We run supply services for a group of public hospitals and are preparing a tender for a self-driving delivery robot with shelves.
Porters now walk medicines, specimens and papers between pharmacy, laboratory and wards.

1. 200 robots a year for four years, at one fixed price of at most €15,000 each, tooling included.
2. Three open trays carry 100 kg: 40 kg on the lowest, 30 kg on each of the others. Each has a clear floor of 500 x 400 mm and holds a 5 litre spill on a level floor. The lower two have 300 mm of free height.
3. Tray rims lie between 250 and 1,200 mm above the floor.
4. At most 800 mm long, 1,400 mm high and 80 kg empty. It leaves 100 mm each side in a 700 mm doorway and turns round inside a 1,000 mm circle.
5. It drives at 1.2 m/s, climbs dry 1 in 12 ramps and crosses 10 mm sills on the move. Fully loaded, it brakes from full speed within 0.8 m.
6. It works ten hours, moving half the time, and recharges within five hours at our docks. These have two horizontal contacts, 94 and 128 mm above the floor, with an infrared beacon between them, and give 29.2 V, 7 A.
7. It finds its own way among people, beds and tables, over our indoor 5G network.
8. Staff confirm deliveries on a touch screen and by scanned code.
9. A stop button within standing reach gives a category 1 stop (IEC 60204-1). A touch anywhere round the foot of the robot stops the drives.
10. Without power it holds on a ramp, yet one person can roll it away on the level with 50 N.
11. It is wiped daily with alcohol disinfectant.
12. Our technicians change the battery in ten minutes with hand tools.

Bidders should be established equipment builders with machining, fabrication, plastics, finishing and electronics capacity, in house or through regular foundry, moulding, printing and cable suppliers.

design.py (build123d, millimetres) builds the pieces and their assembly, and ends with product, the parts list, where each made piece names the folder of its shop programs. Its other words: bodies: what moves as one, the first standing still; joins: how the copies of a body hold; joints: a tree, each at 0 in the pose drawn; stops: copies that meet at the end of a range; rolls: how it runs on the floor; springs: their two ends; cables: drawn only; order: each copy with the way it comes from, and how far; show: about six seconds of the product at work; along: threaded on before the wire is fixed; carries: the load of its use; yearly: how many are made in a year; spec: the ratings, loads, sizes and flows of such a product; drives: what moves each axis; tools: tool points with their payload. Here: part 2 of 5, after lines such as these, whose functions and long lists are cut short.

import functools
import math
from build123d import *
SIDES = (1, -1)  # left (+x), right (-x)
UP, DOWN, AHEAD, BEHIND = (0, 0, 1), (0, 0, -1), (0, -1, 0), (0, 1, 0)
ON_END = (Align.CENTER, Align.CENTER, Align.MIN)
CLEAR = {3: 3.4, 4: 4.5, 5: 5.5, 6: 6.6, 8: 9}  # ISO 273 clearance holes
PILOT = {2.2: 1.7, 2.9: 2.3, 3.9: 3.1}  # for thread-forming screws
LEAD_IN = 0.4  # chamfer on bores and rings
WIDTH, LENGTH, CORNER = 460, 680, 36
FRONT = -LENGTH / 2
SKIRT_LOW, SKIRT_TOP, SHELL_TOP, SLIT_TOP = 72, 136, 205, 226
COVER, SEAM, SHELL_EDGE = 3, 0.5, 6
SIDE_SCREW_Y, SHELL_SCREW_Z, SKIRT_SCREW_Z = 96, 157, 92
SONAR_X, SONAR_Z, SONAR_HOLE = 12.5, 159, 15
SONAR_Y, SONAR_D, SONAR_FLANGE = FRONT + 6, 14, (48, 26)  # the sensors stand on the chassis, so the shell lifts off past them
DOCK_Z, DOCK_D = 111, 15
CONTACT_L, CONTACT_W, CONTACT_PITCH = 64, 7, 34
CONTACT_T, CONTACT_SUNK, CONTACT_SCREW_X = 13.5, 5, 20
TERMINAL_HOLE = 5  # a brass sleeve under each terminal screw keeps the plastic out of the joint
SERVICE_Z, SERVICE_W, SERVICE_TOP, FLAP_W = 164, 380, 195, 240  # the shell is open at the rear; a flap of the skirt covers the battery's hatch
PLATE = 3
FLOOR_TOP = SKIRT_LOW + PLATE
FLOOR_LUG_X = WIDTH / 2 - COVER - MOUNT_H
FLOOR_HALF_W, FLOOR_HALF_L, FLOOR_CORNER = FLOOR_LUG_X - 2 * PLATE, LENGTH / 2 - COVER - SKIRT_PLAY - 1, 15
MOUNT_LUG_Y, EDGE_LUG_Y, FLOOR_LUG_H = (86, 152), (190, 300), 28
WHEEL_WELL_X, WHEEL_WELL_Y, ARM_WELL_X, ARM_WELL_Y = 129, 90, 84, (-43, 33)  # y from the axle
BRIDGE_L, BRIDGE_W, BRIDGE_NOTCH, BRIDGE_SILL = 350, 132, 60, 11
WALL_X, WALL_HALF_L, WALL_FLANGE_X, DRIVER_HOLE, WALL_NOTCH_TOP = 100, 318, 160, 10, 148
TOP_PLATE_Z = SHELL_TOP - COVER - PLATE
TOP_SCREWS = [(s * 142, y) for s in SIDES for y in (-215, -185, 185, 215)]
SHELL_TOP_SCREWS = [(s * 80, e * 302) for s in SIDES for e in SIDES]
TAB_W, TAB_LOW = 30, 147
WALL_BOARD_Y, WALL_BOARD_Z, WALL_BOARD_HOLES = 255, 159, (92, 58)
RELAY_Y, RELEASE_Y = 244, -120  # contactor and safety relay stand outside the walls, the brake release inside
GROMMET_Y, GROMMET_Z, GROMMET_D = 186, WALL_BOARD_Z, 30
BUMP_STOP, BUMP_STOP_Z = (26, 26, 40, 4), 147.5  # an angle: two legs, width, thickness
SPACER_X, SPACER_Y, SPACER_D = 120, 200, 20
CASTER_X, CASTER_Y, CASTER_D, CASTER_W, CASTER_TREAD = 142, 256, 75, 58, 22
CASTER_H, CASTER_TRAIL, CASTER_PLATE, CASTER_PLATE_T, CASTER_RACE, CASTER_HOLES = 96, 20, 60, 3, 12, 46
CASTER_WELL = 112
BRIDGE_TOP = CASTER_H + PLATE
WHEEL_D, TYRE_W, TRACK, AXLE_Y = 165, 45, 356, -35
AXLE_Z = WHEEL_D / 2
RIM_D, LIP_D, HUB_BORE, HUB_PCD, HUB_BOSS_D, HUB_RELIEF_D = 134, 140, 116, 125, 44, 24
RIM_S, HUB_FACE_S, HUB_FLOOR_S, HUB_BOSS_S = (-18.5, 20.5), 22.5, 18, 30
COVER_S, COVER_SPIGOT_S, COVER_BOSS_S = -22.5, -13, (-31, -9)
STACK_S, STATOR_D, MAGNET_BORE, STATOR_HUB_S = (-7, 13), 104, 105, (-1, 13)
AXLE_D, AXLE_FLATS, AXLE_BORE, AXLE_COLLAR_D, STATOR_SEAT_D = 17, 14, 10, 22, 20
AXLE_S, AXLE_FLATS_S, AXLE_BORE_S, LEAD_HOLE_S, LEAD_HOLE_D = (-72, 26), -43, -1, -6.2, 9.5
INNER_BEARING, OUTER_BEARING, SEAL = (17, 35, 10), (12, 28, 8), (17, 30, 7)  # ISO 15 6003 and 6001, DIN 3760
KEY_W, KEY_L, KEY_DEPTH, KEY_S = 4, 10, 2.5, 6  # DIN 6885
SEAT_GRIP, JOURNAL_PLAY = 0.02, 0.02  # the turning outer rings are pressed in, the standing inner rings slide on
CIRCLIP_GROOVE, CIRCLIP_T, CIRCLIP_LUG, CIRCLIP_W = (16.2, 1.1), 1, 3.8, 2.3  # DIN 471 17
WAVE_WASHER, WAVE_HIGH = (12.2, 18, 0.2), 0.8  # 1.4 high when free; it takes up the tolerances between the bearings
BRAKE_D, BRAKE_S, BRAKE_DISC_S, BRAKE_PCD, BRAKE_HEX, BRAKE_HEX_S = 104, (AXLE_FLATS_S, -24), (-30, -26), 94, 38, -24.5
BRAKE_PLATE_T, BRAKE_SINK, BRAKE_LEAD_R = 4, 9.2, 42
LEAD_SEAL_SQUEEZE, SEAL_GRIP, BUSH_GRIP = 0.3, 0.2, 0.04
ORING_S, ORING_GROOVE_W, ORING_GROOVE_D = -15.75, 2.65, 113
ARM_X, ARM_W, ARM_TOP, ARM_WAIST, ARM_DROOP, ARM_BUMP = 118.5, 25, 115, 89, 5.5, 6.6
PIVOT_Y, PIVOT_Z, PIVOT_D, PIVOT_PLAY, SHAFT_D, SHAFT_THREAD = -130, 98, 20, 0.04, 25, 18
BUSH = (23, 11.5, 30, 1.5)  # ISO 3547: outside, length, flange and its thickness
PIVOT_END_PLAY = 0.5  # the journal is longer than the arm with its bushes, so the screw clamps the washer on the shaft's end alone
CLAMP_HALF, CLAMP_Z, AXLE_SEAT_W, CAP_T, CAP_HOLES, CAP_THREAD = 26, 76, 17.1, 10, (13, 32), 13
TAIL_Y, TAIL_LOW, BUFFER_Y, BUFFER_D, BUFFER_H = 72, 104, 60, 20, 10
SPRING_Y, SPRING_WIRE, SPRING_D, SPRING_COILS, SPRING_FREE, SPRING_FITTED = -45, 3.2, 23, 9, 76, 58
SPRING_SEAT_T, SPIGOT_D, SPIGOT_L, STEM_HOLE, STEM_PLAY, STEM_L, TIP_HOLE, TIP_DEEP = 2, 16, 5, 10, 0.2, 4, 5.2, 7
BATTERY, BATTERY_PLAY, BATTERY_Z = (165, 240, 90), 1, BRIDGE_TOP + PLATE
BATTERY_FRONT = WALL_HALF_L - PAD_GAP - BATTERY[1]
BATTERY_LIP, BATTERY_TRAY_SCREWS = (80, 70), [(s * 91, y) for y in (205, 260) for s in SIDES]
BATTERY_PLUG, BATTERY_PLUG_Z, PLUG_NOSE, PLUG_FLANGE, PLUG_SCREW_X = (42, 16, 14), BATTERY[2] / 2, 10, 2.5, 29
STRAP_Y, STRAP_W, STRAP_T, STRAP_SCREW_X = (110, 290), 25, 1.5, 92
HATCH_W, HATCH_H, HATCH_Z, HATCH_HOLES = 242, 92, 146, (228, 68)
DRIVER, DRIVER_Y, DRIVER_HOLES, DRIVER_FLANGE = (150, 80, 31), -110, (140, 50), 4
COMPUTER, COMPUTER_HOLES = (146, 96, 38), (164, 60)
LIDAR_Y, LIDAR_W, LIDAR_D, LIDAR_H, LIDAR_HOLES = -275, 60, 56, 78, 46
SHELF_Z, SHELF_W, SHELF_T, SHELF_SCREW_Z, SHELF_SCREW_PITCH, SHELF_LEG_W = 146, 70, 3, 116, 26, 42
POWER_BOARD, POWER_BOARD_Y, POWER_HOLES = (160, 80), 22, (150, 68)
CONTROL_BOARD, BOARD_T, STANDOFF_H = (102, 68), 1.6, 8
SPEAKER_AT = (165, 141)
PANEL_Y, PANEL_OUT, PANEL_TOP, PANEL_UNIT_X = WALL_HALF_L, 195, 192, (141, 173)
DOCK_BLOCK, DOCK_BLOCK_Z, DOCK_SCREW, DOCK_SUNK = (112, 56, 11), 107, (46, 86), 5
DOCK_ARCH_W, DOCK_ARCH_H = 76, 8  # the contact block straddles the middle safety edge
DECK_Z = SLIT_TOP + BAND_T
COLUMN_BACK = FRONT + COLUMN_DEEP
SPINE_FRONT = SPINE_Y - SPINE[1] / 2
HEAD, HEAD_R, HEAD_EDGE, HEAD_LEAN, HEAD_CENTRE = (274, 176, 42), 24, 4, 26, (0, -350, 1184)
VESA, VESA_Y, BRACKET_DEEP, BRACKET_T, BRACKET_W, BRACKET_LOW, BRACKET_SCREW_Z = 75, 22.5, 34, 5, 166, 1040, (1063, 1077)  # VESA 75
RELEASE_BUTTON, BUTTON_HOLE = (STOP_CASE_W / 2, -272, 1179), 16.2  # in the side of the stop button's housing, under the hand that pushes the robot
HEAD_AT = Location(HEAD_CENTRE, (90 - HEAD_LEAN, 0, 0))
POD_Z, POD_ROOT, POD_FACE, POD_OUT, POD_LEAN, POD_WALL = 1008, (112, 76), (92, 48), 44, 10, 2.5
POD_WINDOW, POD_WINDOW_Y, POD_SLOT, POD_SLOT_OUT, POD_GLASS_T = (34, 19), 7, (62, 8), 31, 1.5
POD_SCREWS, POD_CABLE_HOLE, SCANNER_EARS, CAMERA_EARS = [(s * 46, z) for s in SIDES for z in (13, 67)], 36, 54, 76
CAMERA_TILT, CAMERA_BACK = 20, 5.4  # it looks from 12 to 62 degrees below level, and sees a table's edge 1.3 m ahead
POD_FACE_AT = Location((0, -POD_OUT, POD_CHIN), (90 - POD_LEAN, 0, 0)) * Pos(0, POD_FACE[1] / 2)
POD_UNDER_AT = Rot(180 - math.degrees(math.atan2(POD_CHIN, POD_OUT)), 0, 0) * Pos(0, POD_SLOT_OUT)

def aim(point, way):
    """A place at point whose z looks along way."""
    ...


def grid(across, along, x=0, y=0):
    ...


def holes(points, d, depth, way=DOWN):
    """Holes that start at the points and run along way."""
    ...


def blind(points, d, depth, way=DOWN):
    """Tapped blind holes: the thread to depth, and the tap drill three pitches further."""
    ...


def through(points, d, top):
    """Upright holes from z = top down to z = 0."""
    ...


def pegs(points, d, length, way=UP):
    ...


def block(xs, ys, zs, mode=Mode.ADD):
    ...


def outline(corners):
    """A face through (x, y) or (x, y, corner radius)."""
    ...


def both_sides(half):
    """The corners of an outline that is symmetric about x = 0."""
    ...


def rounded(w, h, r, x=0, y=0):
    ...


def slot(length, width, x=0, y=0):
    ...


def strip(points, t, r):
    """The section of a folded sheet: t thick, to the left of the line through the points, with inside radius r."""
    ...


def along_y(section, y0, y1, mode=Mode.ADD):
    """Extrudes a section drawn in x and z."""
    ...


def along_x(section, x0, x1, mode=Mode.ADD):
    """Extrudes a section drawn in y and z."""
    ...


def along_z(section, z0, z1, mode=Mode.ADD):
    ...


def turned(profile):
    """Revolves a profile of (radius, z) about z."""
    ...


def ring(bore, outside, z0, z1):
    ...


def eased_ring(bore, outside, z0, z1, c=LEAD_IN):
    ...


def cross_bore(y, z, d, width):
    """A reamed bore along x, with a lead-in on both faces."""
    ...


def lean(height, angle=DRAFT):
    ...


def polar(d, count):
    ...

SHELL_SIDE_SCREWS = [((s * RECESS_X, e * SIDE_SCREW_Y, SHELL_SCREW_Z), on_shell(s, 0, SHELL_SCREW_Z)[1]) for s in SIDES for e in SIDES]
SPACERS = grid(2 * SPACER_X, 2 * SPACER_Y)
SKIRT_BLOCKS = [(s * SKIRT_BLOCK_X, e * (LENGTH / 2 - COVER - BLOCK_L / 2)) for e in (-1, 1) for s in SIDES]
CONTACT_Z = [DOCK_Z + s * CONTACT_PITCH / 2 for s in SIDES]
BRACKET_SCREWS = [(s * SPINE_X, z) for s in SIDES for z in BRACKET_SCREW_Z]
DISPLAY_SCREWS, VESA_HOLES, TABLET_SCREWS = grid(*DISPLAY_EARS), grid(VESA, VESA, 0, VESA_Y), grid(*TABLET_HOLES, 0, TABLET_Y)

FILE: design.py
def make_head_bracket():
    """Its origin is on the floor."""
    rise = math.radians(HEAD_LEAN)
    top = (HEAD_AT * Pos(0, VESA_Y + VESA / 2 + 10, -BRACKET_DEEP)).position
    knee = top.Z - (top.Y - SPINE_FRONT) / math.tan(rise)
    inward = Plane(HEAD_AT).z_dir
    with BuildPart() as bracket:
        along_x(strip([(SPINE_FRONT, BRACKET_LOW), (SPINE_FRONT, knee), (top.Y, top.Z)], BRACKET_T, BRACKET_T), -BRACKET_W / 2, BRACKET_W / 2)
        block((-32, 32), (FRONT, COLUMN_BACK), (0, knee + 2), Mode.SUBTRACT)  # for the cables
        extrude(HEAD_AT * Pos(0, 0, -BRACKET_DEEP) * rounded(64, 20, 4, 0, -26.5), amount=2 * BRACKET_T, both=True, mode=Mode.SUBTRACT)
        holes([(x, SPINE_FRONT, z) for x, z in BRACKET_SCREWS], 5, BRACKET_T, AHEAD)
        holes([(x, SPINE_FRONT, POD_Z + z) for x, z in POD_SCREWS if POD_Z + z > BRACKET_LOW], 8, BRACKET_T, AHEAD)  # room for the pod's screws
        for spots, d in ((VESA_HOLES, CLEAR[4]), (TABLET_SCREWS, 3)):
            holes([(HEAD_AT * Pos(x, y, -BRACKET_DEEP)).position for x, y in spots], d, BRACKET_T, inward)
    return bracket.part


# ---------------------------------------------------------------- pod

def flared(root, face):
    """Lofts two outlines, each (place, width, height, corner radius); top and underside stay flat, and the sides sweep out to the root."""
    sections = []
    for t in (0, 0.2, 0.5, 1):
        low, high = ((root[0] * Pos(0, e * root[2] / 2)).position * (1 - t) + (face[0] * Pos(0, e * face[2] / 2)).position * t for e in (-1, 1))
        plane = Plane(origin=(low + high) / 2, x_dir=(1, 0, 0), z_dir=Vector(1, 0, 0).cross(high - low))
        sections.append(plane * rounded(face[1] + (root[1] - face[1]) * (1 - t) ** 3, (high - low).length, root[3] + (face[3] - root[3]) * t))
    loft(sections)


POD_ROOT_AT = Location(Plane.XZ) * Pos(0, POD_ROOT[1] / 2)


@functools.cache
def pod_body():
    with BuildPart() as body:
        flared((POD_ROOT_AT, *POD_ROOT, 9), (POD_FACE_AT, *POD_FACE, 7))
        fillet(body.faces().sort_by(Axis.Y)[0].edges(), 3)
    return body.part


def pod_room():
    with BuildPart() as room:
        flared((POD_ROOT_AT * Pos(0, POD_WALL / 2), POD_ROOT[0] - 3 * POD_WALL, POD_ROOT[1] - 3 * POD_WALL, 7),
               (POD_FACE_AT * Pos(0, -1, -POD_WALL - 1), POD_FACE[0] - 2 * POD_WALL, POD_FACE[1] - POD_WALL - 0.5, 5))
    return room.part


SCANNER_AT = POD_FACE_AT * Pos(0, POD_WINDOW_Y - 2, -POD_WALL - 1)
CAMERA_AT = POD_UNDER_AT * Rot(-CAMERA_TILT, 0, 0) * Pos(0, 0, -CAMERA_BACK)
POD_EAR = 6


def make_pod():
    with BuildPart() as pod:
        add(pod_body())
        add(pod_room(), mode=Mode.SUBTRACT)
        loft([POD_FACE_AT * rounded(70, 36, 6, 0, 2), POD_FACE_AT * Pos(0, 0, -1.2) * rounded(POD_WINDOW[0] + 4, POD_WINDOW[1] + 2, 5, 0, POD_WINDOW_Y)], ruled=True, mode=Mode.SUBTRACT)
        for at, opening in ((POD_FACE_AT * Pos(0, POD_WINDOW_Y), rounded(*POD_WINDOW, 4)), (POD_UNDER_AT, rounded(*POD_SLOT, 2))):
            extrude(at * opening, amount=5, both=True, mode=Mode.SUBTRACT)
        for x, z in POD_SCREWS:
            pegs([(x, 0, z)], 7, 10, AHEAD)
            block((x, math.copysign(POD_ROOT[0] / 2 - POD_WALL, x)), (0, -10), (z - 3, z + 3))
        holes([(x, 0, z) for x, z in POD_SCREWS], PILOT[2.9], 9, AHEAD)
        for at, pitch, foot in ((SCANNER_AT, SCANNER_EARS, 1), (CAMERA_AT, CAMERA_EARS, 4)):
            inward = -Plane(at).z_dir
            pegs([(at * Pos(s * pitch / 2, 0, foot)).position for s in SIDES], 7, POD_EAR + foot, inward)
            holes([(at * Pos(s * pitch / 2, 0, -POD_EAR)).position for s in SIDES], PILOT[2.2], POD_EAR + 0.5, -inward)
        add(pod_body(), mode=Mode.INTERSECT)
    return pod.part


def make_scanner_window():
    with BuildPart() as pane:
        along_z(rounded(POD_WINDOW[0] - 0.2, POD_WINDOW[1] - 0.2, 3.9), 0, POD_GLASS_T)
    return pane.part


# ---------------------------------------------------------------- stop button and loudspeaker, as sold

EMERGENCY_STOP_D = 22  # threaded body in the hole
EMERGENCY_STOP_COLLAR = 29.5  # collar diameter
EMERGENCY_STOP_COLLAR_H = 11  # collar height
EMERGENCY_STOP_HEAD = 40  # mushroom head diameter
EMERGENCY_STOP_HEAD_H = 19  # head height
EMERGENCY_STOP_RISE = 39  # head's top above the panel, without a key
EMERGENCY_STOP_TRAVEL = 5  # travel to the latch
EMERGENCY_STOP_KEY_D = 0  # lock barrel in the head, 0 for twist release
EMERGENCY_STOP_PANEL = 2  # panel thickness that it is drawn for
EMERGENCY_STOP_MAX_PANEL = 5  # thickest panel
EMERGENCY_STOP_NUT = 29  # fixing ring diameter
EMERGENCY_STOP_NUT_H = 6  # fixing ring height
EMERGENCY_STOP_DEEP = 47  # depth behind the panel's front, without solder tabs
EMERGENCY_STOP_BLOCK_W = 10  # width of one contact block
EMERGENCY_STOP_BLOCK_L = 38  # length of the contact blocks
EMERGENCY_STOP_BLOCKS = 2  # contact blocks side by side
EMERGENCY_STOP_SCREW = 5.5  # head of a terminal screw, turned from behind (0: solder tabs)
EMERGENCY_STOP_TERM_W = 0  # solder tab's width (0: screw terminals)
EMERGENCY_STOP_TERM_T = 0  # solder tab's thickness
EMERGENCY_STOP_TERM_L = 0  # solder tab's length


def make_emergency_stop_body():
    with BuildPart() as body:
        Cylinder(EMERGENCY_STOP_COLLAR / 2, EMERGENCY_STOP_COLLAR_H, align=(Align.CENTER, Align.CENTER, Align.MIN))
        fillet(body.edges().group_by(Axis.Z)[-1], 1.2)
        Cylinder(EMERGENCY_STOP_D / 2, EMERGENCY_STOP_MAX_PANEL + EMERGENCY_STOP_NUT_H + 2, rotation=(180, 0, 0), align=(Align.CENTER, Align.CENTER, Align.MIN))
        with Locations((0, 0, EMERGENCY_STOP_COLLAR_H)):
            Cylinder(0.41 * EMERGENCY_STOP_D + 0.15, 2 * EMERGENCY_STOP_TRAVEL + 2, mode=Mode.SUBTRACT)  # the head's stem slides here
    return body.part


def make_emergency_stop_head():
    with BuildPart() as head:
        with Locations((0, 0, EMERGENCY_STOP_RISE - EMERGENCY_STOP_HEAD_H / 2)):
            Cylinder(EMERGENCY_STOP_HEAD / 2, EMERGENCY_STOP_HEAD_H)
        fillet(head.edges().group_by(Axis.Z)[-1], 0.5 * EMERGENCY_STOP_HEAD_H)
        fillet(head.edges().group_by(Axis.Z)[0], 1.5)
        with Locations((0, 0, EMERGENCY_STOP_COLLAR_H - 0.8)):
            Cylinder(0.41 * EMERGENCY_STOP_D, EMERGENCY_STOP_RISE - EMERGENCY_STOP_COLLAR_H - 2, align=(Align.CENTER, Align.CENTER, Align.MIN))
        if EMERGENCY_STOP_KEY_D:
            with Locations((0, 0, EMERGENCY_STOP_RISE - 1)):
                Cylinder(EMERGENCY_STOP_KEY_D / 2, 5, align=(Align.CENTER, Align.CENTER, Align.MIN))
            with Locations((0, 0, EMERGENCY_STOP_RISE + 4)):
                Box(2, 0.55 * EMERGENCY_STOP_KEY_D, 6, mode=Mode.SUBTRACT)  # keyway
        else:
            with BuildSketch(Plane.XY.offset(EMERGENCY_STOP_RISE)):  # arrows that show the way to turn
                for a in (0, 120, 240):
                    SlotArc(CenterArc((0, 0), 0.19 * EMERGENCY_STOP_HEAD, a, 60), 0.035 * EMERGENCY_STOP_HEAD)
                    with Locations(Location((0.19 * EMERGENCY_STOP_HEAD * math.cos(math.radians(a)), 0.19 * EMERGENCY_STOP_HEAD * math.sin(math.radians(a)), 0), (0, 0, a + 30))):
                        RegularPolygon(0.07 * EMERGENCY_STOP_HEAD, 3)
            extrude(amount=-0.7, mode=Mode.SUBTRACT)
    return head.part


def make_emergency_stop_nut():
    with BuildPart() as nut:
        with Locations((0, 0, -EMERGENCY_STOP_PANEL - EMERGENCY_STOP_NUT_H / 2)):
            Cylinder(EMERGENCY_STOP_NUT / 2, EMERGENCY_STOP_NUT_H)
            with PolarLocations(EMERGENCY_STOP_NUT / 2, 12):
                Cylinder(0.05 * EMERGENCY_STOP_NUT, EMERGENCY_STOP_NUT_H, mode=Mode.SUBTRACT)
            Cylinder(EMERGENCY_STOP_D / 2, EMERGENCY_STOP_NUT_H, mode=Mode.SUBTRACT)
    return nut.part


def make_emergency_stop_contacts():
    top = -EMERGENCY_STOP_MAX_PANEL - EMERGENCY_STOP_NUT_H - 2
    with BuildPart() as contacts:
        with Locations((0, 0, top - 3)):
            Box(EMERGENCY_STOP_COLLAR, EMERGENCY_STOP_COLLAR, 6)  # coupling on the body's end
        fillet(contacts.edges().filter_by(Axis.Z), 2)
        with Locations((0, 0, (top - 6 - EMERGENCY_STOP_DEEP) / 2)):
            with GridLocations(EMERGENCY_STOP_BLOCK_W, 0, EMERGENCY_STOP_BLOCKS, 1):
                Box(EMERGENCY_STOP_BLOCK_W - 0.3, EMERGENCY_STOP_BLOCK_L, EMERGENCY_STOP_DEEP + top - 6)
        if EMERGENCY_STOP_SCREW:
            with GridLocations(EMERGENCY_STOP_BLOCK_W, EMERGENCY_STOP_BLOCK_L, EMERGENCY_STOP_BLOCKS, 2):
                with Locations((0, 0, 8 - EMERGENCY_STOP_DEEP)):
                    Box(4.5, 12, 4.5, mode=Mode.SUBTRACT)  # the wire goes in at the block's end
            with GridLocations(EMERGENCY_STOP_BLOCK_W, EMERGENCY_STOP_BLOCK_L - 10, EMERGENCY_STOP_BLOCKS, 2):
                with Locations((0, 0, -EMERGENCY_STOP_DEEP)):
                    Cylinder(EMERGENCY_STOP_SCREW / 2 + 0.5, 6, mode=Mode.SUBTRACT)
                with Locations((0, 0, 2.2 - EMERGENCY_STOP_DEEP)):
                    Cylinder(EMERGENCY_STOP_SCREW / 2, 2.4)  # terminal screw, sunk
                with Locations((0, 0, 1 - EMERGENCY_STOP_DEEP)):
                    Box(EMERGENCY_STOP_SCREW, 1, 1.6, mode=Mode.SUBTRACT)
        else:
            with Locations((0, 0, -EMERGENCY_STOP_DEEP - EMERGENCY_STOP_TERM_L / 2)):
                with GridLocations(EMERGENCY_STOP_BLOCK_W, EMERGENCY_STOP_BLOCK_L - 1.6 * EMERGENCY_STOP_TERM_W, EMERGENCY_STOP_BLOCKS, 2):
                    Box(EMERGENCY_STOP_TERM_W, EMERGENCY_STOP_TERM_T, EMERGENCY_STOP_TERM_L)
    return contacts.part


SPEAKER_FRAME_W = 78  # frame's width, both ways
SPEAKER_FRAME_DEEP = 34  # depth behind the flange
SPEAKER_FRAME_CUT = 73  # cut-out
SPEAKER_FRAME_PITCH = 63  # between the screw holes, both ways
SPEAKER_FRAME_HOLE = 4  # screw hole
SPEAKER_FRAME_TRAY = 20  # basket depth
SPEAKER_FRAME_MAG = 50  # magnet diameter
SPEAKER_FRAME_MAG_T = 8  # magnet thickness
SPEAKER_FRAME_MAG_ID = 22  # magnet's hole
SPEAKER_FRAME_PLATE = 3  # thickness of each steel plate at the magnet


def make_speaker_frame_frame():
    a, b = SPEAKER_FRAME_CUT / 2 - 1.5, min(SPEAKER_FRAME_MAG / 2 + 3, SPEAKER_FRAME_CUT / 2 - 2)
    with BuildPart() as frame:
        with BuildSketch(Plane.XZ):  # 0.8 mm sheet, pressed to a bowl
            with BuildLine():
                Polyline((0, -SPEAKER_FRAME_TRAY), (b, -SPEAKER_FRAME_TRAY), (a + 0.9, 0), (a + 0.9, 0.8), (a, 0.8), (b - 0.9, -SPEAKER_FRAME_TRAY + 0.8), (0, -SPEAKER_FRAME_TRAY + 0.8), close=True)
            make_face()
        revolve(axis=Axis.Z)
        with PolarLocations((a + b) / 2, 4):
            with Locations((0, 0, -SPEAKER_FRAME_TRAY * 0.48)):
                Box(12, SPEAKER_FRAME_CUT * 0.42, SPEAKER_FRAME_TRAY * 0.5, mode=Mode.SUBTRACT)  # windows behind the cone
        with BuildSketch():
            with BuildSketch(mode=Mode.PRIVATE) as rounds:
                Circle(SPEAKER_FRAME_W / 2)
                with GridLocations(SPEAKER_FRAME_PITCH, SPEAKER_FRAME_PITCH, 2, 2):
                    Circle(SPEAKER_FRAME_HOLE)
            make_hull(rounds.sketch.edges())
            Circle(a, mode=Mode.SUBTRACT)
            with GridLocations(SPEAKER_FRAME_PITCH, SPEAKER_FRAME_PITCH, 2, 2):
                Circle(SPEAKER_FRAME_HOLE / 2, mode=Mode.SUBTRACT)
        extrude(amount=0.8)
        with Locations((0, 0, -SPEAKER_FRAME_TRAY), (0, 0, -SPEAKER_FRAME_TRAY - SPEAKER_FRAME_PLATE - SPEAKER_FRAME_MAG_T)):
            Cylinder(SPEAKER_FRAME_MAG / 2 - 1, SPEAKER_FRAME_PLATE, align=(Align.CENTER, Align.CENTER, Align.MAX))
        with Locations((0, 0, -SPEAKER_FRAME_TRAY)):
            Cylinder(SPEAKER_FRAME_MAG_ID / 2 - 2, SPEAKER_FRAME_DEEP - SPEAKER_FRAME_TRAY, align=(Align.CENTER, Align.CENTER, Align.MAX))  # the pole
    return frame.part


def make_speaker_frame_magnet():
    with BuildPart() as magnet:
        with Locations((0, 0, -SPEAKER_FRAME_TRAY - SPEAKER_FRAME_PLATE)):
            Cylinder(SPEAKER_FRAME_MAG / 2, SPEAKER_FRAME_MAG_T, align=(Align.CENTER, Align.CENTER, Align.MAX))
            Cylinder(SPEAKER_FRAME_MAG_ID / 2, SPEAKER_FRAME_MAG_T, align=(Align.CENTER, Align.CENTER, Align.MAX), mode=Mode.SUBTRACT)
        chamfer(magnet.edges().filter_by(GeomType.CIRCLE), 0.5)
    return magnet.part


def make_speaker_frame_cone():
    a, c, low, roll = SPEAKER_FRAME_CUT / 2 - 1.5, SPEAKER_FRAME_MAG_ID / 2 - 1.4, -SPEAKER_FRAME_TRAY + 2.5, 0.08 * SPEAKER_FRAME_W
    with BuildPart() as cone:
        with BuildSketch(Plane.XZ):  # edge, half-round roll, cone and dust cap: one curve drawn twice, 0.4 mm apart
            with BuildLine():
                for z in (0.8, 1.2):
                    Line((a + 1.5, z), (a - 0.5, z))
                    ThreePointArc((a - 0.5, z), (a - 0.5 - roll / 2, z + 0.35 * roll), (a - 0.5 - roll, z))
                    Line((a - 0.5 - roll, z), (c, low + z))
                    ThreePointArc((c, low + z), (c / 2, low + z + 0.26 * c), (0, low + z + 0.35 * c))
                Line((a + 1.5, 0.8), (a + 1.5, 1.2))
                Line((0, low + 0.35 * c + 0.8), (0, low + 0.35 * c + 1.2))
            make_face()
        revolve(axis=Axis.Z)
        with BuildSketch(Plane.XY.offset(0.8)):  # the card ring that holds the edge down
            Circle(SPEAKER_FRAME_W / 2 - 0.5)
            Circle(a + 0.5, mode=Mode.SUBTRACT)
            with GridLocations(SPEAKER_FRAME_PITCH, SPEAKER_FRAME_PITCH, 2, 2):
                Circle(SPEAKER_FRAME_HOLE, mode=Mode.SUBTRACT)
        extrude(amount=1.2)
    return cone.part


def make_speaker_frame_terminals():
    inner = SPEAKER_FRAME_MAG / 2 - 0.9
    long = min(SPEAKER_FRAME_CUT / 2 - 0.8, SPEAKER_FRAME_MAG / 2 + 8) - inner  # so that the tags pass the cut-out
    with BuildPart() as terminals:
        with Locations((0, -inner, -SPEAKER_FRAME_TRAY)):
            Box(10, 2.8, 1, align=(Align.CENTER, Align.MAX, Align.MAX))  # fibre board under the bowl's floor
        with Locations((-3, -inner, -SPEAKER_FRAME_TRAY - 1), (3, -inner, -SPEAKER_FRAME_TRAY - 1)):
            Box(2.4, long, 0.5, align=(Align.CENTER, Align.MAX, Align.MAX))
    return terminals.part


# ---------------------------------------------------------------- chassis

CASTERS = grid(2 * CASTER_X, 2 * CASTER_Y)
STRAP_SCREWS = [(s * STRAP_SCREW_X, y) for y in STRAP_Y for s in SIDES]
DRIVER_SCREWS = grid(*DRIVER_HOLES, 0, DRIVER_Y)
SPEAKER_SCREWS = grid(SPEAKER_FRAME_PITCH, SPEAKER_FRAME_PITCH, *SPEAKER_AT)
COMPUTER_SCREWS = grid(*COMPUTER_HOLES, 0, -CASTER_Y + 10)
POWER_SCREWS = grid(*POWER_HOLES, 0, POWER_BOARD_Y)
HATCH_SCREWS = grid(*HATCH_HOLES, 0, HATCH_Z)
SPRINGS = [(s * ARM_X, AXLE_Y + SPRING_Y) for s in SIDES]
SHELF_SCREW_Y = [LIDAR_Y + e * SHELF_SCREW_PITCH / 2 for e in SIDES]


def make_floor_plate():
    """The lugs along its sides carry the skirts' mounts and safety edges."""
    x, ahead, behind, (front, rear), (near, far) = FLOOR_LUG_X, AXLE_Y - WHEEL_WELL_Y, AXLE_Y + WHEEL_WELL_Y, (AXLE_Y + y for y in ARM_WELL_Y), MOUNT_LUG_Y
    well = [(WHEEL_WELL_X, ahead, 5), (WHEEL_WELL_X, front, 3), (ARM_WELL_X, front, 5), (ARM_WELL_X, rear, 5), (WHEEL_WELL_X, rear, 3), (WHEEL_WELL_X, behind, 5)]
    half = [(FLOOR_HALF_W, -FLOOR_HALF_L, FLOOR_CORNER), (FLOOR_HALF_W, ahead), *well, (FLOOR_HALF_W, behind, 5), (FLOOR_HALF_W, FLOOR_HALF_L, FLOOR_CORNER)]
    with BuildPart() as floor:
        along_z(outline(both_sides(half)), 0, PLATE)
        for s, lug in zip(SIDES, ([(x - 9, 0), (x, 0), (x, FLOOR_LUG_H)], [(-x, FLOOR_LUG_H), (-x, 0), (9 - x, 0)])):
            for ends in (MOUNT_LUG_Y, EDGE_LUG_Y, (-far, ahead), sorted(-y for y in EDGE_LUG_Y)):
                along_y(strip(lug, PLATE, PLATE), *ends)
            block((s * (x - PLATE), s * x), (ahead, -near), (3 * PLATE, FLOOR_LUG_H))  # the front lug reaches back beside the tyre
        holes([(-x, e * SIDE_SCREW_Y, SKIRT_SCREW_Z - SKIRT_LOW) for e in SIDES], 3, 2 * x, (1, 0, 0))
        grille = [(SPEAKER_AT[0] + u, SPEAKER_AT[1] + v) for u, v in [(0, 0), *polar(26, 6), *polar(52, 12)]]
        for spots, d in ((CASTERS, CASTER_WELL), (grille, 7), (SKIRT_BLOCKS + DRIVER_SCREWS, CLEAR[3]), (SPEAKER_SCREWS + POWER_SCREWS, 3)):
            through(spots, d, PLATE)
    return floor.part


BRIDGE_H = BRIDGE_TOP - FLOOR_TOP


def channel():
    """Carries two casters; z = 0 is the floor plate."""
    y = BRIDGE_W / 2
    along_x(strip([(y, 0), (y, BRIDGE_H), (-y, BRIDGE_H), (-y, 0)], PLATE, PLATE), -BRIDGE_L / 2, BRIDGE_L / 2)
    through([p for s in SIDES for p in grid(CASTER_HOLES, CASTER_HOLES, s * CASTER_X)], CLEAR[6], BRIDGE_H)


def make_caster_bridge():
    """Carries the rear casters and the battery's tray."""
    with BuildPart() as bridge:
        channel()
        for spots, d in ((BATTERY_TRAY_SCREWS, 5), (STRAP_SCREWS[2:], CLEAR[6])):
            holes([(u, v - CASTER_Y, BRIDGE_H) for u, v in spots], d, PLATE)
    return bridge.part


def make_front_bridge():
    """Carries the front casters, the computer and the charging contacts."""
    with BuildPart() as bridge:
        channel()
        along_z(rounded(BRIDGE_NOTCH, 36, 4, 0, -BRIDGE_W / 2), BRIDGE_SILL, BRIDGE_H, Mode.SUBTRACT)  # for the charging leads; its sill carries the middle safety edge
        holes([(u, v + CASTER_Y, BRIDGE_H) for u, v in COMPUTER_SCREWS], 3, PLATE)
        holes([(s * DOCK_SCREW[0], -BRIDGE_W / 2, DOCK_SCREW[1] - FLOOR_TOP) for s in SIDES], 3, PLATE, BEHIND)
    return bridge.part


def unit_screws(y):
    return [(y, WALL_BOARD_Z + e * WALL_BOARD_HOLES[1] / 2) for e in SIDES]


def make_left_wall():
    """Its origin is on the floor."""
    x, step = WALL_X, CASTER_Y - BRIDGE_W / 2 - SEAM
    cross = (1, 0, 0)
    with BuildPart() as wall:
        along_y(strip([(WALL_FLANGE_X, TOP_PLATE_Z), (x, TOP_PLATE_Z), (x, FLOOR_TOP)], PLATE, PLATE), -WALL_HALF_L, WALL_HALF_L)
        along_x(rounded(2 * ARM_WELL_Y[1], 2 * (WALL_NOTCH_TOP - FLOOR_TOP), 8, AXLE_Y, FLOOR_TOP), x, x + PLATE, Mode.SUBTRACT)  # for the leads of motor and brake
        holes([(x, AXLE_Y + PIVOT_Y, PIVOT_Z)], SHAFT_D + 0.3, PLATE, cross)
        holes([(x, y, z) for y, z in grid(*WALL_BOARD_HOLES, -WALL_BOARD_Y, WALL_BOARD_Z) + unit_screws(RELAY_Y)], 3, PLATE, cross)
        holes([(x, y, SHELF_SCREW_Z) for y in SHELF_SCREW_Y] + [(x, y, z) for y, z in unit_screws(RELEASE_Y)], CLEAR[3], PLATE, cross)
        for e in SIDES:
            block((x, x + PLATE), (e * step, e * LENGTH), (0, BRIDGE_TOP), Mode.SUBTRACT)
            holes([(x, e * GROMMET_Y, GROMMET_Z)], GROMMET_D, PLATE, cross)
        for spots, d in ((TOP_SCREWS, CLEAR[5]), (SPACERS, 15), (SPEAKER_SCREWS, DRIVER_HOLE), (SPRINGS, 5)):
            holes([(u, v, TOP_PLATE_Z) for u, v in spots if 0 < u < WALL_FLANGE_X], d, PLATE)
    return wall.part


def make_right_wall():
    with BuildPart() as wall:
        mirror(make_left_wall(), Plane.YZ)
    return wall.part


def make_bump_stop():
    """The heel runs along y through the origin."""
    reach, high, width, t = BUMP_STOP
    with BuildPart() as angle:
        along_y(strip([(0, high), (0, 0), (reach, 0)], t, t), -width / 2, width / 2)
    return angle.part


def make_top_plate():
    x, top = WALL_FLANGE_X, TOP_PLATE_Z + PLATE
    edge = [(WIDTH / 2 - COVER - lean(z - SKIRT_TOP), z - TOP_PLATE_Z) for z in (TAB_LOW, top)] + [(x - 5, PLATE)]
    with BuildPart() as plate:
        along_z(rounded(2 * x, 2 * WALL_HALF_L, 8), 0, PLATE)
        for tab in (edge, [(-u, v) for u, v in edge[::-1]]):
            for e in SIDES:
                along_y(strip(tab, PLATE, PLATE), e * SIDE_SCREW_Y - TAB_W / 2, e * SIDE_SCREW_Y + TAB_W / 2)
        for spots, d in (([(0, LIDAR_Y)], LIDAR_D + 6), (SPACERS, CLEAR[8]), (SPRINGS, 12), (TOP_SCREWS, CLEAR[5]), (SHELL_TOP_SCREWS, 3)):
            through(spots, d, PLATE)
        for point, out in SHELL_SIDE_SCREWS:
            holes([Vector(point) - Vector(0, 0, TOP_PLATE_Z)], 3, COVER + PLATE + 1, -Vector(out))
    return plate.part


SPACER_L = DECK_Z - TOP_PLATE_Z - PLATE


def make_slit_spacer():
    with BuildPart() as spacer:
        ring(8, SPACER_D, 0, SPACER_L)
        chamfer(spacer.edges().filter_by(GeomType.CIRCLE).filter_by(lambda e: e.radius > 5), 0.5)
    return spacer.part


def make_lidar_shelf():
    """z = 0 is its top; the flange in front holds the ultrasonic sensors."""
    low, front, (width, high) = BRIDGE_TOP + 1 - SHELF_Z, SONAR_Y - LIDAR_Y, SONAR_FLANGE
    with BuildPart() as shelf:
        along_y(strip([(WALL_X, low), (WALL_X, 0), (-WALL_X, 0), (-WALL_X, low)], SHELF_T, SHELF_T), -SHELF_LEG_W / 2, SHELF_LEG_W / 2)
        along_z(rounded(SHELF_W, SHELF_W, 5), -SHELF_T, 0)
        along_x(strip([(front, high), (front, -SHELF_T), (0, -SHELF_T)], SHELF_T, SHELF_T), -width / 2, width / 2)
        holes([(x, y, 0) for x, y in grid(LIDAR_HOLES, LIDAR_HOLES)], CLEAR[3], SHELF_T)
        holes([(-WALL_X, y - LIDAR_Y, SHELF_SCREW_Z - SHELF_Z) for y in SHELF_SCREW_Y], 3, 2 * WALL_X, (1, 0, 0))
        holes([(s * SONAR_X, front, SONAR_Z - SHELF_Z) for s in SIDES], SONAR_D, SHELF_T, BEHIND)
    return shelf.part


def make_battery_tray():
    """The pack slides in on it from behind, up to the lip that carries its plug; z = 0 is its top."""
    (width, high), x, front, rear = BATTERY_LIP, WALL_X - 2, BATTERY_FRONT - PLATE, PANEL_Y - 2
    with BuildPart() as tray:
        along_z(outline(both_sides([(x, front, 5), (x, rear, 5)])), -PLATE, 0)
        block((-width / 2 - PLATE, width / 2 + PLATE), (front, front + 3 * PLATE), (-PLATE, 0), Mode.SUBTRACT)  # relief beside the lip
        along_x(strip([(front, high), (front, -PLATE), (rear, -PLATE)], PLATE, PLATE), -width / 2, width / 2)
        along_y(rounded(BATTERY_PLUG[0] + 3, BATTERY_PLUG[1] + 3, 3, 0, BATTERY_PLUG_Z), front, BATTERY_FRONT, Mode.SUBTRACT)
        holes([(s * PLUG_SCREW_X, front, BATTERY_PLUG_Z) for s in SIDES], 3, PLATE, BEHIND)
        for spots, d in ((BATTERY_TRAY_SCREWS, CLEAR[5]), (STRAP_SCREWS, 4)):
            holes([(x, y, 0) for x, y in spots], d, PLATE)
    return tray.part

def make_battery_strap():
    """A hoop that guides the pack and keeps it down."""
    x, top, foot = BATTERY[0] / 2 + BATTERY_PLAY + STRAP_T, BATTERY[2] + BATTERY_PLAY + STRAP_T, WALL_X - 2
    with BuildPart() as strap:
        along_y(strip([(foot, STRAP_T), (x, STRAP_T), (x, top), (-x, top), (-x, STRAP_T), (-foot, STRAP_T)], STRAP_T, STRAP_T), -STRAP_W / 2, STRAP_W / 2)
        through([(s * STRAP_SCREW_X, 0) for s in SIDES], CLEAR[4], STRAP_T)
    return strap.part


def make_battery_hatch():
    """Lies flat: its x and y are the robot's x and z."""
    with BuildPart() as hatch:
        along_z(rounded(HATCH_W, HATCH_H, 5, 0, HATCH_Z), 0, PLATE)
        through(HATCH_SCREWS, CLEAR[4], PLATE)
    return hatch.part


PANEL_HOLES = {"Breaker": (PANEL_UNIT_X[1], 12.2), "Logic breaker": (PANEL_UNIT_X[0], 12.2), "Charging socket": (-PANEL_UNIT_X[1], BUTTON_HOLE), "Power button": (-PANEL_UNIT_X[0], BUTTON_HOLE)}


def service_panel(s):
    """Stands on the rear bridge, beside the hatch. Lies flat: its x and y are the robot's x and z."""
    corners = [(WALL_X + PLATE, BRIDGE_TOP), (BRIDGE_L / 2 - 5, BRIDGE_TOP), (PANEL_OUT, SKIRT_TOP - 6, 5), (PANEL_OUT, PANEL_TOP, 5), (WALL_X + PLATE, PANEL_TOP)]
    with BuildPart() as panel:
        along_z(outline([(s * x, *rest) for x, *rest in corners]), 0, PLATE)
        through(HATCH_SCREWS, 4, PLATE)
        for x, d in PANEL_HOLES.values():
            through([(x, SERVICE_Z)], d, PLATE)
    return panel.part


def make_rear_panel():
    return service_panel(1)


def make_socket_panel():
    return service_panel(-1)


def contact_block_outline():
    x, y, arch = DOCK_BLOCK[0] / 2, DOCK_BLOCK[1] / 2, DOCK_ARCH_W / 2
    return outline(both_sides([(arch, DOCK_ARCH_H - y, 5), (arch, -y, 2), (x, -y, 5), (x, y, 5)]))


def make_contact_block():
    """Carries the charging contacts and the docking receiver; z = 0 is its back and y is up."""
    t = DOCK_BLOCK[2]
    with BuildPart() as carrier:
        along_z(contact_block_outline(), 0, t)
        for z in CONTACT_Z:
            along_z(slot(CONTACT_L + 0.2, CONTACT_W + 0.2, 0, z - DOCK_BLOCK_Z), t - CONTACT_SUNK, t, Mode.SUBTRACT)
            for s, d in zip(SIDES, (CLEAR[3], TERMINAL_HOLE)):
                through([(s * CONTACT_SCREW_X, z - DOCK_BLOCK_Z)], d, t)
        through([(0, DOCK_Z - DOCK_BLOCK_Z)], 12, t)
        feet = [(s * DOCK_SCREW[0], DOCK_SCREW[1] - DOCK_BLOCK_Z) for s in SIDES]
        through(feet, CLEAR[3], t)
        holes([(x, y, t) for x, y in feet], 8, DOCK_SUNK)
    return carrier.part


def make_charging_contact():
    with BuildPart() as bar:
        along_z(slot(CONTACT_L, CONTACT_W), 0, CONTACT_T)
        blind([(s * CONTACT_SCREW_X, 0, 0) for s in SIDES], 3, 6, UP)
    return bar.part


# ---------------------------------------------------------------- suspension

# Each spring, 15.3 N/mm, presses with 275 N: 150 with the wheel hanging, 420 on the bump stop. A tyre then carries 220 N at any payload.
# Driving ahead adds three quarters of the pull to that, and braking takes as much off, so the tyres slide at 180 to 220 N together (friction 0.6
# to 0.8), before the rear casters can lift: that takes 390 N with 30 kg on the top tray, and 460 with 100 kg in the front half of the pans.
SHAFT_SHOULDER, SHAFT_END = (ARM_X + e * (ARM_W / 2 + BUSH[3] + PIVOT_END_PLAY / 2) for e in (-1, 1))


def shaft_end():
    """(radius, z) from the end inward; the journal is f7."""
    r = (PIVOT_D - PIVOT_PLAY) / 2
    return [(r - 0.8, SHAFT_END), (r, SHAFT_END - 0.8), (r, SHAFT_SHOULDER), (SHAFT_D / 2, SHAFT_SHOULDER)]


def make_pivot_shaft():
    """About z; it is welded through both walls, from inside."""
    half = [(0, SHAFT_END), *shaft_end()]
    with BuildPart() as shaft:
        turned([*half, *[(r, -z) for r, z in half[::-1]]])
        for s in SIDES:
            blind([(0, 0, s * SHAFT_END)], 8, SHAFT_THREAD, (0, 0, -s))
    return shaft.part


def arm_outline():
    eye = ARM_TOP - PIVOT_Z
    tip, low = PIVOT_Y - eye, PIVOT_Z - eye
    return outline([(tip, ARM_TOP, eye - 1), (tip, low, eye - 1), (PIVOT_Y + eye, low, 40), (-CLAMP_HALF, ARM_WAIST, 6.5), (-CLAMP_HALF, CLAMP_Z, 2), (CLAMP_HALF, CLAMP_Z, 2),
                    (CLAMP_HALF, TAIL_LOW, 6.5), (TAIL_Y, TAIL_LOW, 2), (TAIL_Y, ARM_TOP, 2)])


def make_swing_arm():
    """Its origin is on the floor under the axle."""
    with BuildPart() as arm:
        along_x(arm_outline(), -ARM_W / 2, ARM_W / 2)
        block((-ARM_W, ARM_W), (-AXLE_SEAT_W / 2, AXLE_SEAT_W / 2), (CLAMP_Z, AXLE_Z + AXLE_FLATS / 2), Mode.SUBTRACT)
        cross_bore(PIVOT_Y, PIVOT_Z, BUSH[0], ARM_W)
        blind([(x, y, CLAMP_Z) for x, y in grid(*CAP_HOLES)], 5, CAP_THREAD, UP)
        holes([(0, SPRING_Y, ARM_TOP)], STEM_HOLE, STEM_L + 1)
        with Locations(aim((0, SPRING_Y, ARM_TOP - STEM_L - 1), DOWN)):
            Cone(STEM_HOLE / 2, 0, 0.3 * STEM_HOLE, align=ON_END, mode=Mode.SUBTRACT)
        holes([(0, BUFFER_Y, ARM_TOP)], 4, ARM_TOP - TAIL_LOW)
    return arm.part


def make_axle_cap():
    with BuildPart() as cap:
        along_z(rounded(ARM_W, 2 * CLAMP_HALF, 4), 0, CAP_T)
        through(grid(*CAP_HOLES), CLEAR[5], CAP_T)
    return cap.part


def make_spring():
    """A compression spring with closed ends, at its fitted length."""
    with BuildPart() as spring:
        ring(SPRING_D - 2 * SPRING_WIRE, SPRING_D, 0, SPRING_FITTED)
    return spring.part


STEM_END = SPRING_SEAT_T + STEM_L


def seat_profile():
    """(radius, z) of stem and flange, from the stem's end."""
    stem = (STEM_HOLE - STEM_PLAY) / 2
    return [(stem - LEAD_IN, STEM_END), (stem, STEM_END - LEAD_IN), (stem, SPRING_SEAT_T), (SPRING_D / 2, SPRING_SEAT_T)]


def make_spring_seat():
    """The spring bears on z = 0, round the spigot. The lower seat's stem stands in the arm; the upper one's takes the tip of the preload screw."""
    r, floor = SPIGOT_D / 2, STEM_END - TIP_DEEP
    with BuildPart() as seat:
        turned([(0, floor), (TIP_HOLE / 2, floor), (TIP_HOLE / 2, STEM_END), *seat_profile(), (SPRING_D / 2, 0), (r, 0), (r, LEAD_IN - SPIGOT_L), (r - LEAD_IN, -SPIGOT_L), (0, -SPIGOT_L)])
    return seat.part


# ---------------------------------------------------------------- hub drive, about z; z = 0 is the middle of the tyre

BEARING_S = COVER_BOSS_S[1] - INNER_BEARING[2]  # the inboard bearing's outer face
WAVE_S = HUB_FLOOR_S - WAVE_HIGH


def axle_profile():
    """(radius, z) of the outside, from the clamped end; the journals are g6."""
    r, journal, seat, shoulder = (AXLE_D - JOURNAL_PLAY) / 2, (OUTER_BEARING[0] - JOURNAL_PLAY) / 2, STATOR_SEAT_D / 2 + 0.012, WAVE_WASHER[1] / 2
    return [(r - 0.8, AXLE_S[0]), (r, AXLE_S[0] + 0.8), (r, COVER_BOSS_S[1]), (AXLE_COLLAR_D / 2, COVER_BOSS_S[1]), (AXLE_COLLAR_D / 2, STATOR_HUB_S[0]), (seat, STATOR_HUB_S[0]),
            (seat, STATOR_HUB_S[1] - 0.5), (seat - 0.5, STATOR_HUB_S[1]), (shoulder, STATOR_HUB_S[1]), (shoulder, WAVE_S), (journal, WAVE_S), (journal, AXLE_S[1] - 0.5), (journal - 0.5, AXLE_S[1])]


def groove(root, outside, z0, z1):
    revolve(Plane.XZ * outline([(root / 2, z0), (outside / 2, z0), (outside / 2, z1), (root / 2, z1)]), Axis.Z, mode=Mode.SUBTRACT)


def make_axle():
    with BuildPart() as axle:
        turned([(0, AXLE_BORE_S + 0.3 * AXLE_BORE), (AXLE_BORE / 2, AXLE_BORE_S), (AXLE_BORE / 2, AXLE_S[0]), *axle_profile(), (0, AXLE_S[1])])
        for s in SIDES:
            block((-AXLE_D, AXLE_D), (s * AXLE_FLATS / 2, s * AXLE_D), (AXLE_S[0], AXLE_FLATS_S), Mode.SUBTRACT)
        groove(CIRCLIP_GROOVE[0], AXLE_D, BEARING_S - CIRCLIP_GROOVE[1], BEARING_S)
        holes([(0, 0, LEAD_HOLE_S)], LEAD_HOLE_D, AXLE_D, BEHIND)
        along_y(slot(KEY_L, KEY_W).rotate(Axis.Z, 90).moved(Pos(0, KEY_S)), STATOR_SEAT_D / 2 - KEY_DEPTH, AXLE_D, Mode.SUBTRACT)
    return axle.part


def hub_outside():
    """From the open end."""
    return [(RIM_D / 2 - 0.5, RIM_S[0]), (RIM_D / 2, RIM_S[0] + 0.5), (RIM_D / 2, RIM_S[1]), (LIP_D / 2, RIM_S[1]), (LIP_D / 2, HUB_FACE_S), (HUB_BOSS_D / 2 + 8, HUB_FACE_S), (HUB_BOSS_D / 2 - 2, HUB_BOSS_S)]


def hub_inside():
    """From the open end; the bearing seat is N7."""
    r, seat, floor = HUB_BORE / 2, (OUTER_BEARING[1] - SEAT_GRIP) / 2, HUB_FLOOR_S + OUTER_BEARING[2]
    return [(r + 0.8, RIM_S[0]), (r, RIM_S[0] + 1.4), (r, STACK_S[1]), (r - 3, STACK_S[1]), (r - 3, HUB_FLOOR_S), (seat + 0.5, HUB_FLOOR_S), (seat, HUB_FLOOR_S + 0.5), (seat, floor), (HUB_RELIEF_D / 2, floor), (HUB_RELIEF_D / 2, floor + 1)]


HUB_SCREWS = polar(HUB_PCD, 6)


def make_hub():
    with BuildPart() as hub:
        turned([*hub_outside(), (0, HUB_BOSS_S), (0, hub_inside()[-1][1]), *hub_inside()[::-1]])
        blind([(x, y, RIM_S[0]) for x, y in HUB_SCREWS], 4, 10, UP)
    return hub.part


def cover_outside():
    """From the inboard end."""
    boss, spigot = HUB_BOSS_D / 2, HUB_BORE / 2 - 0.03
    return [(boss - 1, COVER_BOSS_S[0]), (boss, COVER_BOSS_S[0] + 1), (boss, COVER_S - 1), (boss + 1, COVER_S), (LIP_D / 2, COVER_S), (LIP_D / 2, RIM_S[0]), (spigot, RIM_S[0]), (spigot, COVER_SPIGOT_S - 0.3), (spigot - 0.3, COVER_SPIGOT_S), (boss, COVER_SPIGOT_S), (boss, COVER_BOSS_S[1])]


def cover_inside():
    """From the motor's side: the bearing's seat, N7, and then the seal's, H8, which opens outward."""
    seat, seal, floor = (INNER_BEARING[1] - SEAT_GRIP) / 2, SEAL[1] / 2, COVER_BOSS_S[0] + SEAL[2]
    return [(seat + 0.5, COVER_BOSS_S[1]), (seat, COVER_BOSS_S[1] - 0.5), (seat, BEARING_S), (seal - 1, BEARING_S), (seal - 1, floor), (seal, floor), (seal, COVER_BOSS_S[0] + 0.5), (seal + 0.5, COVER_BOSS_S[0])]


def hexagon(flats):
    with BuildSketch() as face:
        RegularPolygon(flats / 2, 6, major_radius=False)
    return face.sketch


def make_hub_cover():
    """The hexagon on its boss drives the brake's disc."""
    with BuildSketch() as waste:
        Circle(HUB_BOSS_D)
        add(hexagon(BRAKE_HEX), mode=Mode.SUBTRACT)
    with BuildPart() as cover:
        turned([*cover_outside(), *cover_inside()])
        groove(ORING_GROOVE_D, HUB_BORE, ORING_S - ORING_GROOVE_W / 2, ORING_S + ORING_GROOVE_W / 2)
        along_z(waste.sketch, COVER_BOSS_S[0], BRAKE_HEX_S, Mode.SUBTRACT)
        holes([(x, y, COVER_S) for x, y in HUB_SCREWS], CLEAR[4], RIM_S[0] - COVER_S, UP)
    return cover.part


BRAKE_SCREWS = [(y, -x) for x, y in polar(BRAKE_PCD, 3)]
BRAKE_PLATE_S = AXLE_FLATS_S - BRAKE_PLATE_T


def make_brake_plate():
    """Holds the brake on the axle's flats, between their shoulders and the swing arm."""
    lug = 8
    with BuildSketch() as eye:
        Circle(AXLE_D / 2 + 0.1)
        Rectangle(2 * AXLE_D, AXLE_FLATS + 0.1, mode=Mode.INTERSECT)
    with BuildPart() as plate:
        along_z(outline([(y, -x, lug) for x, y in polar(BRAKE_PCD + 4 * lug, 3)]), BRAKE_PLATE_S, AXLE_FLATS_S)
        along_z(eye.sketch, BRAKE_PLATE_S, AXLE_FLATS_S, Mode.SUBTRACT)
        holes([(x, y, BRAKE_PLATE_S) for x, y in BRAKE_SCREWS], CLEAR[4], BRAKE_PLATE_T, UP)
        with Locations(*[(x, y, BRAKE_PLATE_S) for x, y in BRAKE_SCREWS]):
            Cone(BRAKE_SINK / 2, 0, BRAKE_SINK / 2, align=ON_END, mode=Mode.SUBTRACT)
    return plate.part


# ---------------------------------------------------------------- boards; the shop places their parts

def bare_board(size, pitch):
    with BuildPart() as board:
        along_z(rounded(*size, 3), 0, BOARD_T)
        through(grid(*pitch), 3.2, BOARD_T)
    return board.part


def make_power_board():
    return bare_board(POWER_BOARD, POWER_HOLES)


def make_control_board():
    return bare_board(CONTROL_BOARD, WALL_BOARD_HOLES)


# ---------------------------------------------------------------- bought units

def make_tyre():
    r, w = WHEEL_D / 2, TYRE_W / 2
    lip = LIP_D / 2 + 0.5
    with BuildPart() as tyre:
        turned([(RIM_D / 2, RIM_S[0]), (lip, RIM_S[0]), (lip + 2, -w), (r, -w, 6), (r, w, 6), (lip + 2, w), (lip, RIM_S[1]), (RIM_D / 2, RIM_S[1])])
        for z in (-11, 0, 11):  # tread grooves
            revolve(Plane.XZ * outline([(r - 2, z - 1), (r + 1, z - 1), (r + 1, z + 1), (r - 2, z + 1)]), Axis.Z, mode=Mode.SUBTRACT)
    return tyre.part


def make_stator():
    """27 wound teeth on a web with a keyed hub."""
    with BuildPart() as stator:
        eased_ring(STATOR_SEAT_D, 34, *STATOR_HUB_S)
        ring(34, 66, 2, 10)
        block((-12, -0.3), (20, 27), (COVER_BOSS_S[1] + 1, 2))  # phase terminals
        ring(66, STATOR_D, *STACK_S)
        with Locations((0, 0, sum(STACK_S) / 2)), PolarLocations(STATOR_D / 2, 27):
            Box(6, 2, STACK_S[1] - STACK_S[0], mode=Mode.SUBTRACT)
        ring(72, STATOR_D - 7, STACK_S[0] - 3.5, STACK_S[1] + 3.5)  # end windings
        block((-KEY_W / 2, KEY_W / 2), (0, STATOR_SEAT_D / 2 + 1.8), STATOR_HUB_S, Mode.SUBTRACT)
    return stator.part


def make_magnet_ring():
    """30 magnets in a steel ring."""
    with BuildPart() as rotor:
        eased_ring(MAGNET_BORE, HUB_BORE - 0.1, *STACK_S)
        with Locations((0, 0, sum(STACK_S) / 2)), PolarLocations(MAGNET_BORE / 2, 30):
            Box(5, 1.2, STACK_S[1] - STACK_S[0], mode=Mode.SUBTRACT)
    return rotor.part


def make_encoder_ring():
    with BuildPart() as track:
        eased_ring(HUB_BOSS_D + 0.1, HUB_BOSS_D + 12, COVER_SPIGOT_S, COVER_BOSS_S[1])
    return track.part


def make_encoder_head():
    """Reads the ring across a gap of 1, and carries the three Hall sensors' terminals."""
    with BuildPart() as head:
        block((0.3, 14), (20, 27), (COVER_BOSS_S[1] + 1, 2))
    return head.part


def bearing_ring(size, inner):
    bore, outside, width = size
    split = bore + 0.32 * (outside - bore)
    with BuildPart() as race:
        if inner:
            eased_ring(bore, split, 0, width, 0.3)
        else:
            eased_ring(outside - 0.32 * (outside - bore), outside, 0, width, 0.3)
            ring(split + 0.2, outside - 1, 0.3, width - 0.3)  # balls, cage and seals
    return race.part


def make_shaft_seal():
    bore, outside, width = SEAL[0], SEAL[1] + SEAL_GRIP, SEAL[2]
    with BuildPart() as seal:
        turned([(bore / 2 + 1, 0), (outside / 2, 0), (outside / 2, width - LEAD_IN), (outside / 2 - LEAD_IN, width), (outside / 2 - 1.5, width), (outside / 2 - 1.5, 1.5), (bore / 2 + 2.5, 1.5), (bore / 2 + 2.5, width - 1), (bore / 2, width - 1), (bore / 2, width - 2.5)])
    return seal.part


def make_circlip():
    r = CIRCLIP_GROOVE[0] / 2
    with BuildPart() as clip:
        with BuildSketch():
            with Locations((0, 0.2 * CIRCLIP_W)):
                Circle(r + 0.8 * CIRCLIP_W)
            Rectangle(10, 2 * (r + CIRCLIP_LUG), align=(Align.CENTER, Align.MAX))  # lugs
            Circle(r + CIRCLIP_LUG, mode=Mode.INTERSECT)
            Circle(r, mode=Mode.SUBTRACT)
            Rectangle(3.3, 2 * (r + CIRCLIP_LUG), align=(Align.CENTER, Align.MAX), mode=Mode.SUBTRACT)
            with Locations(*[(s * 3.3, -r - 1.5) for s in SIDES]):
                Circle(0.85, mode=Mode.SUBTRACT)
        extrude(amount=CIRCLIP_T)
    return clip.part


def make_wave_washer():
    """Three waves, at its working height."""
    bore, outside, t = WAVE_WASHER
    rims = [Edge.make_spline([(x, y, (WAVE_HIGH - t) * (1 + math.cos(3 * math.atan2(y, x))) / 2) for x, y in polar(d, 36)], periodic=True) for d in (bore, outside)]
    with BuildPart() as washer:
        extrude(Face.make_surface_from_curves(*rims), amount=t, dir=UP)
    return washer.part


def make_brake():
    """Magnet, springs and armature on one side of the disc, the fixed plate on the other; drawn released."""
    gap = 0.2
    with BuildPart() as brake:
        eased_ring(HUB_BOSS_D + 3, BRAKE_D, BRAKE_S[0], BRAKE_DISC_S[0] - gap)
        ring(HUB_BOSS_D + 6, BRAKE_D, BRAKE_DISC_S[1] + gap, BRAKE_S[1])
        pegs([(x, y, BRAKE_DISC_S[0] - gap) for x, y in polar(BRAKE_D - 9, 6)], 7, BRAKE_DISC_S[1] - BRAKE_DISC_S[0] + 2 * gap)
        holes([(x, y, BRAKE_S[0]) for x, y in BRAKE_SCREWS], 4, 8, UP)
    return brake.part


def make_brake_disc():
    with BuildPart() as disc:
        pegs([(0, 0, BRAKE_DISC_S[0])], BRAKE_D - 18, BRAKE_DISC_S[1] - BRAKE_DISC_S[0])
        along_z(hexagon(BRAKE_HEX + 0.15), *BRAKE_DISC_S, Mode.SUBTRACT)
    return disc.part


def make_o_ring():
    with BuildPart() as cord:
        Torus(ORING_GROOVE_D / 2 + 1, 1)
    return cord.part
